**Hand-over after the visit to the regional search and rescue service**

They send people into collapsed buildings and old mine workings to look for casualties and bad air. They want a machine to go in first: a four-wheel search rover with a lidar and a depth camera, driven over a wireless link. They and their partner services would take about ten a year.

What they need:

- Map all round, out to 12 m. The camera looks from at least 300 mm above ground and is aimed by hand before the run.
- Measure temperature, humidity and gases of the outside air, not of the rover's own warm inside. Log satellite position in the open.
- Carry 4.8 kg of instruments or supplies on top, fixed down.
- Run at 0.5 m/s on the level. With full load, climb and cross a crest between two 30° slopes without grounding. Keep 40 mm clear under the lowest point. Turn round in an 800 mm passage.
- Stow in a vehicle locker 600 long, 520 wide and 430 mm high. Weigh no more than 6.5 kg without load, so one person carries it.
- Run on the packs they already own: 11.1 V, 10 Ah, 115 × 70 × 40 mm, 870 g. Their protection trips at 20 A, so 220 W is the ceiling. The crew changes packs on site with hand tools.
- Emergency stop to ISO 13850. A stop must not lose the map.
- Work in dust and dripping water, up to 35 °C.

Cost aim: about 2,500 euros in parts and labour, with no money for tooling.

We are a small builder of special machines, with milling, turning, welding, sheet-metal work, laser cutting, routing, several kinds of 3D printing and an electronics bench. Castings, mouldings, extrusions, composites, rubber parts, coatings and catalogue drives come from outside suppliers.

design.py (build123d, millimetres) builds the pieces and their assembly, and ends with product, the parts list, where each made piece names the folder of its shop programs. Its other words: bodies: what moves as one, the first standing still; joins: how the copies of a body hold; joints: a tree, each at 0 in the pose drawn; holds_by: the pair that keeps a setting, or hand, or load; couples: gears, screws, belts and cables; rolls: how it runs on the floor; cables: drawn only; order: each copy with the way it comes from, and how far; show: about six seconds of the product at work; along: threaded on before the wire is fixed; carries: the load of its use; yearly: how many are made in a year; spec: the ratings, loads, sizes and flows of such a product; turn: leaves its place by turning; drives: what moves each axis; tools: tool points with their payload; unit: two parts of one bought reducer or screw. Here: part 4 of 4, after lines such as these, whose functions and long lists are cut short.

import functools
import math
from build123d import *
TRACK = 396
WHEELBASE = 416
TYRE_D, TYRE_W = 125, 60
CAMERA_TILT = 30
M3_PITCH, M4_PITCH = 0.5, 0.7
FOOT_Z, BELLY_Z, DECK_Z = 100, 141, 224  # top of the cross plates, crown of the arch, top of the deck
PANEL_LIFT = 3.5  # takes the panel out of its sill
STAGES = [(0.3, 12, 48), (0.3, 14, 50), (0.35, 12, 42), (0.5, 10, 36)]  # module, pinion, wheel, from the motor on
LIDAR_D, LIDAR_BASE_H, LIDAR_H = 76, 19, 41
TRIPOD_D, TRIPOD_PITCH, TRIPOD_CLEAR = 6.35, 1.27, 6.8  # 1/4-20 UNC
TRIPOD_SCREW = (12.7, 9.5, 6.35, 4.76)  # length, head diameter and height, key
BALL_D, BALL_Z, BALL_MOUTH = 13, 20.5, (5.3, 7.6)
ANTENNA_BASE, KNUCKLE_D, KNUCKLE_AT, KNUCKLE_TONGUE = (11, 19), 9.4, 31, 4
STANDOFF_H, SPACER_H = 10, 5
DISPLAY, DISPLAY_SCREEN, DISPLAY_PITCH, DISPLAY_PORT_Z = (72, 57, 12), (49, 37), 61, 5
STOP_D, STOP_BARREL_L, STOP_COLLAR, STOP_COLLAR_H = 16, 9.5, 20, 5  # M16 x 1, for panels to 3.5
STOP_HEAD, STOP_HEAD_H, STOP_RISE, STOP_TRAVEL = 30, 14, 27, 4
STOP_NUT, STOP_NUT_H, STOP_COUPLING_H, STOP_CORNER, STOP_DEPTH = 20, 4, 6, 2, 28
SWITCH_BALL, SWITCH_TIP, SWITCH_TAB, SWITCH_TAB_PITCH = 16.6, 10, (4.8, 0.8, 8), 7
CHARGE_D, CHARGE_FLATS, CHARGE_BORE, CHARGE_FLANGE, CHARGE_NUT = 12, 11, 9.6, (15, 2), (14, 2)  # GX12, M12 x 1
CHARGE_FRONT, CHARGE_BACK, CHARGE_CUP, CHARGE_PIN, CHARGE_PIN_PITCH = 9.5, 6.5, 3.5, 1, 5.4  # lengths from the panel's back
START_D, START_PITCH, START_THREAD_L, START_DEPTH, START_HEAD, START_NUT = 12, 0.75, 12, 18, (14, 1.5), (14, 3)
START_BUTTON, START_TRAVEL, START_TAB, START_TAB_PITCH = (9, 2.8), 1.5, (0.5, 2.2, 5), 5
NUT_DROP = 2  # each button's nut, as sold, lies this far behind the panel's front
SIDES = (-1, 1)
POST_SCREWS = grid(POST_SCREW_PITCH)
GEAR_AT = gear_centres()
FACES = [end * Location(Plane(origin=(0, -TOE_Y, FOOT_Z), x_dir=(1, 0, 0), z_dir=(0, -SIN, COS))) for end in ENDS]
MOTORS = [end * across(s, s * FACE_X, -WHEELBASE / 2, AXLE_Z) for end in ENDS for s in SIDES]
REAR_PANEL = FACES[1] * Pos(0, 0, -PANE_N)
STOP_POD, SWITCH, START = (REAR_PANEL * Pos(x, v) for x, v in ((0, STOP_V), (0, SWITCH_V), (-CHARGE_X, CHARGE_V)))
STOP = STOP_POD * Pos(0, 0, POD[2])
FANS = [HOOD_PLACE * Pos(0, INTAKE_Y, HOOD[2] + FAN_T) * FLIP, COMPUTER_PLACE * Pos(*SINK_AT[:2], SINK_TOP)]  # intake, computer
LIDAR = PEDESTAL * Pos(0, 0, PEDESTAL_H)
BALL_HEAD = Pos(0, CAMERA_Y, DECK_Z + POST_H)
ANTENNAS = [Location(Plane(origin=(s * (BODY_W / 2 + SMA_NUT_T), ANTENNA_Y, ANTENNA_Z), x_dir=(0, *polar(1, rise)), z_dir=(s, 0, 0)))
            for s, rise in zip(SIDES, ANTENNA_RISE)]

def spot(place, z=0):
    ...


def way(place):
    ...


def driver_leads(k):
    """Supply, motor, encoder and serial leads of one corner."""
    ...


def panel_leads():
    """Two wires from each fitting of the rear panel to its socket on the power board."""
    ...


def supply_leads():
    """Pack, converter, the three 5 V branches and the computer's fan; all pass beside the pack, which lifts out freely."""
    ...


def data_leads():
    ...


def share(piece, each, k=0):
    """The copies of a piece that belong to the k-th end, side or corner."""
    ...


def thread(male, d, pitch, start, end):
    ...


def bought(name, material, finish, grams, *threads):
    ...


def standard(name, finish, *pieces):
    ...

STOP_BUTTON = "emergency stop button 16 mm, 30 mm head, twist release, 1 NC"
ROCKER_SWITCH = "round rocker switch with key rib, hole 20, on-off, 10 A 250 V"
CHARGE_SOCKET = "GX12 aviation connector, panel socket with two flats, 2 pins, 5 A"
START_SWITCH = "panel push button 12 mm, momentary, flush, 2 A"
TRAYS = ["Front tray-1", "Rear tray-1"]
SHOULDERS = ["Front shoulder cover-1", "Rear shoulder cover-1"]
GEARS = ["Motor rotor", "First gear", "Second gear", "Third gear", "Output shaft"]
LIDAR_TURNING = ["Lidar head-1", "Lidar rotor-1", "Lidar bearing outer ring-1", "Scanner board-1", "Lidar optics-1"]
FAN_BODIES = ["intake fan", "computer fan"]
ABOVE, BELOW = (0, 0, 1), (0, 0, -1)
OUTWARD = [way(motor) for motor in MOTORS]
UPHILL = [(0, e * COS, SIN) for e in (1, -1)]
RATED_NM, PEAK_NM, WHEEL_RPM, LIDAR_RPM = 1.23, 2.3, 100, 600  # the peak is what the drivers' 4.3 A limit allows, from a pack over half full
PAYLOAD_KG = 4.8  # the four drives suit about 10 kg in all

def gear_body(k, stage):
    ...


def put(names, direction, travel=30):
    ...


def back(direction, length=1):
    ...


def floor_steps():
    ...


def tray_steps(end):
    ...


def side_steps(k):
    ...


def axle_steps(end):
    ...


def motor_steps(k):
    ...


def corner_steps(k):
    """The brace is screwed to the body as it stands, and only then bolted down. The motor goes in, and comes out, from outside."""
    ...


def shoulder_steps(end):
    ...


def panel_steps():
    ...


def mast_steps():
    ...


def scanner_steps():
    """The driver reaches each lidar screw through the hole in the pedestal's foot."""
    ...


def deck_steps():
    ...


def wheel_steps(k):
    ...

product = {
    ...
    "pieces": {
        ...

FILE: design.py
        "Air filter": bought("open-cell air filter foam, 30 pores an inch, 10 thick, cut to size", "foam", "black foam", 0.3),
        "Microcontroller board": bought("microcontroller board 102 x 53, four serial ports, USB, 5 V", "FR4", "#14606e plastic", 37),
        "Converter": bought("step-down converter module 200 W, 11.1 V to 5 V, limit set to 6 A", "FR4", "#1c3f8f plastic", 40),
        "Air sensor": bought("air quality and pressure sensor module 20 x 40, I2C", "FR4", "#1c3f8f plastic", 5),
        "Humidity sensor": bought("temperature and humidity sensor module 20 x 40", "FR4", "#1c3f8f plastic", 6),
        "Satellite receiver": bought("satellite receiver module 20 x 40 with patch antenna, serial", "FR4", "#1c3f8f plastic", 12),
        "Gas sensor": bought("multichannel gas sensor module 40 x 40, I2C", "FR4", "#1c3f8f plastic", 9),
        "Inertial board": bought("inertial and pressure sensor board 22 x 17, I2C, 3.3 V", "FR4", "#1c3f8f plastic", 3),
        "Display terminal": bought("display terminal 72 x 57, 2.4 inch, USB-C, 5 V", "ABS", "white plastic", 50,
                                   *[thread(False, 2, 0.4, (s * DISPLAY_PITCH / 2, 0, 0), (s * DISPLAY_PITCH / 2, 0, 5)) for s in SIDES]),
        "Battery pack": bought("lithium-ion battery pack 3S4P 18650, 11.1 V 10 Ah, with 20 A protection board and thermistor", "cells in a PVC sleeve", "#1d4fa8 plastic", 870),
        "Battery strap": bought("hook-and-loop strap 16 x 300", "fabric", "black fabric", 4),
        "USB A plug": bought("USB plug, USB-A, moulded on its cable", "PVC", "black plastic", 5),
        "USB B plug": bought("USB plug, USB-B, moulded on its cable", "PVC", "black plastic", 5),
        "USB C plug": bought("USB plug, USB-C, moulded on its cable", "PVC", "black plastic", 3),
        "Lidar adapter": bought("USB serial adapter stick for the laser scanner", "PVC", "black plastic", 7),
        "Barrel plug": bought("DC barrel plug 5.5 x 2.1, 5 A, moulded on its cable", "PVC", "black plastic", 4),
        "Stop button body": bought(STOP_BUTTON, "PA6", "black plastic", 5, thread(True, STOP_D, 1, (0, 0, -STOP_BARREL_L), (0, 0, -0.5))),
        "Stop button head": bought(STOP_BUTTON, "PA6", "red plastic", 6),
        "Stop button nut": bought(STOP_BUTTON, "PA6", "grey plastic", 1.5, thread(False, STOP_D, 1, (0, 0, -NUT_DROP - STOP_NUT_H), (0, 0, -NUT_DROP))),
        "Stop button contacts": bought(STOP_BUTTON, "PA6", "grey plastic", 5),
        "Main switch body": bought(ROCKER_SWITCH, "PA6", "black plastic", 4.1),
        "Main switch rocker": bought(ROCKER_SWITCH, "PC", "black plastic", 1.6),
        "Charging socket body": bought(CHARGE_SOCKET, "zinc alloy, nickel-plated", "nickel", 5.2, thread(True, CHARGE_D, 1, (0, 0, 0), (0, 0, CHARGE_FRONT))),
        "Charging socket insulator": bought(CHARGE_SOCKET, "phenolic", "black plastic", 0.6),
        "Charging socket contacts": bought(CHARGE_SOCKET, "brass, silver-plated", "brass", 0.2),
        "Charging socket nut": bought(CHARGE_SOCKET, "brass, nickel-plated", "nickel", 1, thread(False, CHARGE_D, 1, (0, 0, 0), (0, 0, CHARGE_NUT[1]))),
        "Start button body": bought(START_SWITCH, "stainless steel 304", "stainless steel", 5, thread(True, START_D, START_PITCH, (0, 0, 0), (0, 0, -START_THREAD_L))),
        "Start button head": bought(START_SWITCH, "stainless steel 304", "stainless steel", 0.8),
        "Start button nut": bought(START_SWITCH, "brass, nickel-plated", "nickel", 1.1, thread(False, START_D, START_PITCH, (0, 0, -NUT_DROP), (0, 0, -NUT_DROP - START_NUT[1]))),

        "Standoff": bought("brass board standoff M3 x 10, tapped through", "brass", "brass", 1.76, thread(False, 3, M3_PITCH, (0, 0, 0), (0, 0, STANDOFF_H))),
        "Computer standoff": bought("brass board standoff M2.5 x 10, tapped through", "brass", "brass", 1.4, thread(False, 2.5, 0.45, (0, 0, 0), (0, 0, STANDOFF_H))),
        "Spacer": bought("round spacer M2.5 x 5, bore 2.7, outside 5, nylon", "PA6", "white plastic", 0.1),
        "Tripod screw": bought("socket cap screw 1/4-20 x 1/2", "steel", "blackened steel", 6, thread(True, TRIPOD_D, TRIPOD_PITCH, (0, 0, 0), (0, 0, -TRIPOD_SCREW[0]))),
        **standard("INSERT M3x5", "brass", "Tray insert", "Shoulder insert", "Cleat insert", "Sill insert", "Post insert"),
        **standard("INSERT M4x8", "brass", "Payload insert"),
        **standard("ISO7380 M3x10", "stainless steel", "Shoulder screw", "Cleat screw", "Deck screw", "Sill screw", "Post screw", "Standoff screw"),
        **standard("ISO7380 M3x18", "blackened steel", "Bracket bolt"),
        **standard("ISO4762 M3x5", "blackened steel", "Motor screw"),
        **standard("ISO4762 M3x6", "blackened steel", "Lidar screw"),
        **standard("ISO7380 M3x14", "blackened steel", "Pedestal bolt", "Computer fan screw"),
        **standard("ISO4762 M3x16", "blackened steel", "Brace screw"),
        **standard("ISO4762 M4x12", "stainless steel", "Wheel screw"),
        **standard("ISO7089 M4", "stainless steel", "Wheel washer"),
        **standard("ISO4026 M3x4", "blackened steel", "Set screw"),
        **standard("ISO10511 M3", "blackened steel", "Bracket nut", "Pedestal nut"),
        **standard("ISO4035 M6", "zinc steel", "Knob nut"),
        **standard("ISO7040 M6", "zinc steel", "Knob lock nut"),
        **standard("ISO7089 M6", "zinc steel", "Knob washer"),
        **standard("TAPPING 2.9x9.5", "zinc steel", "Driver screw", "Pod screw"),
        **standard("ISO7089 M3", "zinc steel", "Driver washer"),
        **standard("TAPPING 2.9x13", "zinc steel", "Saddle screw", "Hood screw", "Pack stop screw"),
        **standard("TAPPING 2.9x16", "zinc steel", "Intake fan screw"),
        **standard("ISO7045 M3x6", "zinc steel", "Board screw"),
        **standard("ISO7045 M2.5x6", "zinc steel", "Computer screw"),
        **standard("ISO7045 M2.5x10", "zinc steel", "Computer standoff screw"),
        **standard("ISO7045 M2.5x16", "zinc steel", "Module screw"),
        **standard("ISO10511 M2.5", "zinc steel", "Module nut"),
        **standard("ISO7045 M2x6", "zinc steel", "Display screw"),
    },
    "bodies": {
        "frame": ["Floor-1"],
        **{gear_body(k, 4): [*[f"{part}-{k + 1}" for part in ("Output shaft", "Coupling", "Rim", "Tyre foam", "Tyre", "Wheel washer", "Wheel screw")], *share("Set screw", 2, k)]
           for k in range(4)},
        **{gear_body(k, stage): [f"{GEARS[stage]}-{k + 1}"] for k in range(4) for stage in range(4)},
        "lidar head": LIDAR_TURNING,
        "camera": ["Ball stem-1", "Camera body-1", "Camera glass-1", "Camera lenses-1", "USB C plug-1"],
        "right antenna": ["Antenna whip-1"],
        "left antenna": ["Antenna whip-2"],
        "stop button": ["Stop button head-1"],
        "main switch": ["Main switch rocker-1"],
        "start button": ["Start button head-1"],
        **{name: [f"Fan rotor-{k + 1}"] for k, name in enumerate(FAN_BODIES)},
    },
    # Screws in metal threads without a lock nut take a nylon patch, and those on acrylic are drawn up lightly
    "joins": [
        # The knurled inserts are melted in
        *[[insert, TRAYS[end], "press"] for end in range(2) for insert in share("Tray insert", 4, end)],
        *[[insert, SHOULDERS[end], "press"] for end in range(2) for insert in share("Shoulder insert", 4, end)],
        *[[insert, f"Sill-{end + 1}", "press"] for end in range(2) for insert in share("Sill insert", 2, end)],
        *[[insert, f"Deck cleat-{k + 1}", "press"] for k in range(2) for insert in [*share("Cleat insert", 2, k), f"Cleat insert-{k + 5}", *share("Payload insert", 2, k)]],
        *[[insert, "Camera post-1", "press"] for insert in share("Post insert", len(POST_SCREWS))],
        # The plugs are held by their sockets' spring contacts
        *[[plug, "Computer-1", "press"] for plug in [*share("USB A plug", 3), "Lidar adapter-1", "Barrel plug-1"]],
        ["USB B plug-1", "Microcontroller board-1", "press"], ["USB C plug-1", "Camera body-1", "press"], ["USB C plug-2", "Display terminal-1", "press"],
        *[[f"Motor plug-{k + 1}", f"Encoder board-{k + 1}", "press"] for k in range(4)],
        # The straps close with hook and loop
        *[[strap, piece, "tie"] for strap in share("Battery strap", 2) for piece in ("Battery pack-1", "Floor-1")],
        # The motors' tape is wound on stretched, fuses to itself and grips the can
        *[[f"Motor sleeve-{k + 1}", f"Motor can-{k + 1}", "press"] for k in range(4)],
        *[[f"Driver capacitors-{k + 1}", f"Driver board-{k + 1}", "solder"] for k in range(4)],
        ["Main switch body-1", "Rear panel-1", "snap"], ["Grommet-1", "Deck-1", "snap"],
    ],
    "joints": [
        *[{"name": gear_body(k, stage), "type": "hinge", "on": "frame", "moves": gear_body(k, stage), "at": spot(MOTORS[k] * Pos(*GEAR_AT[stage])), "axis": [1, 0, 0]}
          for k in range(4) for stage in (4, 3, 2, 1, 0)],
        {"name": "lidar", "type": "hinge", "on": "frame", "moves": "lidar head", "at": spot(LIDAR, LIDAR_BASE_H), "axis": [0, 0, -1]},
        {"name": "camera", "type": "ball", "on": "frame", "moves": "camera", "at": spot(BALL_HEAD, BALL_Z), "axis": [0, 0, 1],
         "range": {"tilt": [-CAMERA_TILT, CAMERA_TILT], "lean": [-CAMERA_TILT, CAMERA_TILT], "turn": [-180, 180]}, "holds_by": ["Ball stem-1", "Ball cup-1"]},
        # Each antenna also swivels on its base
        *[{"name": name, "type": "hinge", "on": "frame", "moves": name, "at": spot(ANTENNAS[k], KNUCKLE_AT), "axis": way(ANTENNAS[k] * Rot(90, 0, 0)), "range": [0, 90],
           "holds_by": [f"Antenna whip-{k + 1}", f"Antenna base-{k + 1}"]} for k, name in enumerate(("right antenna", "left antenna"))],
        # The stop button latches when pressed, and a twist releases it
        {"name": "stop button", "type": "slide", "on": "frame", "moves": "stop button", "at": spot(STOP, STOP_RISE), "axis": back(way(REAR_PANEL)),
         "range": [0, STOP_TRAVEL], "holds_by": ["Stop button head-1", "Stop button body-1"]},
        {"name": "main switch", "type": "hinge", "on": "frame", "moves": "main switch", "at": spot(SWITCH), "axis": way(SWITCH * Rot(0, -90, 0)), "range": [0, 2 * SWITCH_TIP],
         "holds_by": ["Main switch rocker-1", "Main switch body-1"]},
        {"name": "start button", "type": "slide", "on": "frame", "moves": "start button", "at": spot(START, START_HEAD[1]), "axis": back(way(REAR_PANEL)),
         "range": [0, START_TRAVEL], "holds_by": "hand"},
        *[{"name": name, "type": "hinge", "on": "frame", "moves": name, "at": spot(fan), "axis": way(fan)} for name, fan in zip(FAN_BODIES, FANS)],
    ],
    "couples": [{"follows": gear_body(k, stage), "drive": gear_body(k, stage + 1), "ratio": -STAGES[stage][2] / STAGES[stage][1],
                 "between": [f"{GEARS[stage]}-{k + 1}", f"{GEARS[stage + 1]}-{k + 1}"], "unit": True} for k in range(4) for stage in (3, 2, 1, 0)],
    "drives": [
        *[{"joint": gear_body(k, 4), "by": [f"Motor can-{k + 1}", f"Motor rotor-{k + 1}"], "rated": RATED_NM, "peak": PEAK_NM, "speed": 6 * WHEEL_RPM, "brake": False} for k in range(4)],
        {"joint": "lidar", "by": ["Lidar stator-1", "Lidar rotor-1"], "rated": 0.005, "peak": 0.01, "speed": 6 * LIDAR_RPM, "brake": False},
    ],
    "rolls": {"along": [0, -1, 0], "wheels": [[gear_body(k, 4), f"Tyre-{k + 1}"] for k in range(4)]},
    "tools": [{"on": "Deck-1", "at": [0, 0, DECK_Z], "payload_kg": PAYLOAD_KG}],  # amid the four M4 fixings
    "carries": [{"on": ["Deck-1"], "newtons": round(9.81 * PAYLOAD_KG)}],
    # Rails, and what hangs on them:
    #   pack, 11.1 V, 20 A: two 2.5 mm2 wires and an XT60 plug to the power board, where three fuses part it; 17.2 + 2.5 A at the most.
    #   charge, 12.6 V, 3 A: from the keyed socket through a blocking diode and a 5 A fuse. Its pins are dead, and a reversed charger does nothing.
    #   switched, 11.1 V, 2.5 A: through a 5 A fuse and the main switch to the converter, and on to the stop button.
    #   run, 11.1 V, 0.1 A: through the stop button and then the start button, which a small relay bridges once it is pressed.
    #       It closes the 30 A relay, and then ramps up a transistor in series with it, so the contact never meets the capacitors' inrush.
    #       Stop button or main switch opens both and drops the small relay: releasing them starts nothing until the start button is pressed.
    #   drive, 11.1 V, 4 x 4.3 A: through a 25 A fuse, transistor and relay, four XT30 plugs and 1.5 mm2 wires to the drivers, whose limit is set to 4.3 A.
    #       A diode across the relay's contact returns the motors' braking current to the pack after a stop.
    #   logic, 5 V, 4.4 A, on three leads from the converter:
    #       3.7 A to the computer's barrel jack: computer 2.4, camera 0.7, microcontroller and display 0.2 each, its fan and the sensors 0.2;
    #       0.5 A to the lidar adapter, for lidar motor and scanner; 0.2 A to the intake fan. Each fan has a red and a black wire, and runs while its supply is on.
    #   A white four-core lead takes switched, run and drive, divided down, to the microcontroller's inputs. It commands standstill while run is off
    #       and until a new command comes, reports a drive rail that is live out of turn, warns at 10.8 V, and eases the drives to keep their 10 V.
    #   Each wheel motor: yellow and orange wire from its driver. Each encoder: white four-core lead to the same driver, with its 5 V. They share one plug.
    #   Each driver: black three-core serial lead from the microcontroller. There are no brakes.
    #   Sensors, on white four-core leads to the computer's header (3.3 V): inertial board, satellite receiver, and gas, air and humidity sensors.
    #   Two coaxial pigtails join wireless card and antennas.
    # The leads end in keyed plugs on the power board, the modules and the headers, and these plugs are not drawn
    "cables": [*[cable for k in range(4) for cable in driver_leads(k)], *panel_leads(), *supply_leads(), *data_leads()],
    "order": [
        {"group": "floor", "steps": floor_steps()},
        *[{"group": f"tray {end + 1}", "steps": tray_steps(end)} for end in range(2)],
        *[{"group": f"side {k + 1}", "steps": side_steps(k)} for k in range(2)],
        *[{"group": f"axle {end + 1}", "steps": axle_steps(end)} for end in range(2)],
        *[{"group": f"motor {k + 1}", "steps": motor_steps(k)} for k in range(4)],
        *[{"group": f"shoulder {end + 1}", "steps": shoulder_steps(end)} for end in range(2)],
        {"group": "panel", "steps": panel_steps()}, {"group": "mast", "steps": mast_steps()},
        {"group": "scanner", "steps": scanner_steps()}, {"group": "deck", "steps": deck_steps()},
        {"put": ["@side 1"]}, *[put(f"@{group}", (1, 0, 0), 40) for group in ("tray 1", "tray 2")], put("@floor", (1, 0, 0), 200), put("@side 2", (1, 0, 0), 40),
        *[put(f"@axle {end + 1}", BELOW, 40) for end in range(2)], *[step for k in range(4) for step in corner_steps(k)],
        put("Window-1", UPHILL[0], 120), {"put": ["@panel"], "path": [[PANEL_LIFT * c for c in UPHILL[1]], [60 * c for c in way(FACES[1])]]},
        *[put(f"@shoulder {end + 1}", UPHILL[end], 60) for end in range(2)], *[put(share("Shoulder screw", 2, k), OUTWARD[k]) for k in range(4)],
        put("@deck", ABOVE, 40), put(share("Deck screw", 2), ABOVE),
        *[step for k in range(4) for step in wheel_steps(k)],
        *[put([f"Antenna base-{k + 1}", f"Antenna whip-{k + 1}"], (SIDES[k], 0, 0)) for k in range(2)],
    ],
    # The camera has no motor, and is aimed by hand
    "show": [
        {"move": {"lidar": 720, "camera.tilt": 10}, "seconds": 1},
        {"move": {"roll": 400, "lidar": 2160}, "seconds": 2, "steady": True},
        {"move": {"lidar": 2880, "camera.turn": -35, "camera.tilt": 0}, "seconds": 1},
        {"move": {"roll": 0, "lidar": 4320, "camera.turn": 0}, "seconds": 2},
    ],
    "spec": {"grams": 5219, "volts": 11.1, "watts": 220, "size": [TRACK + TYRE_W, WHEELBASE + TYRE_D, 369]},
}
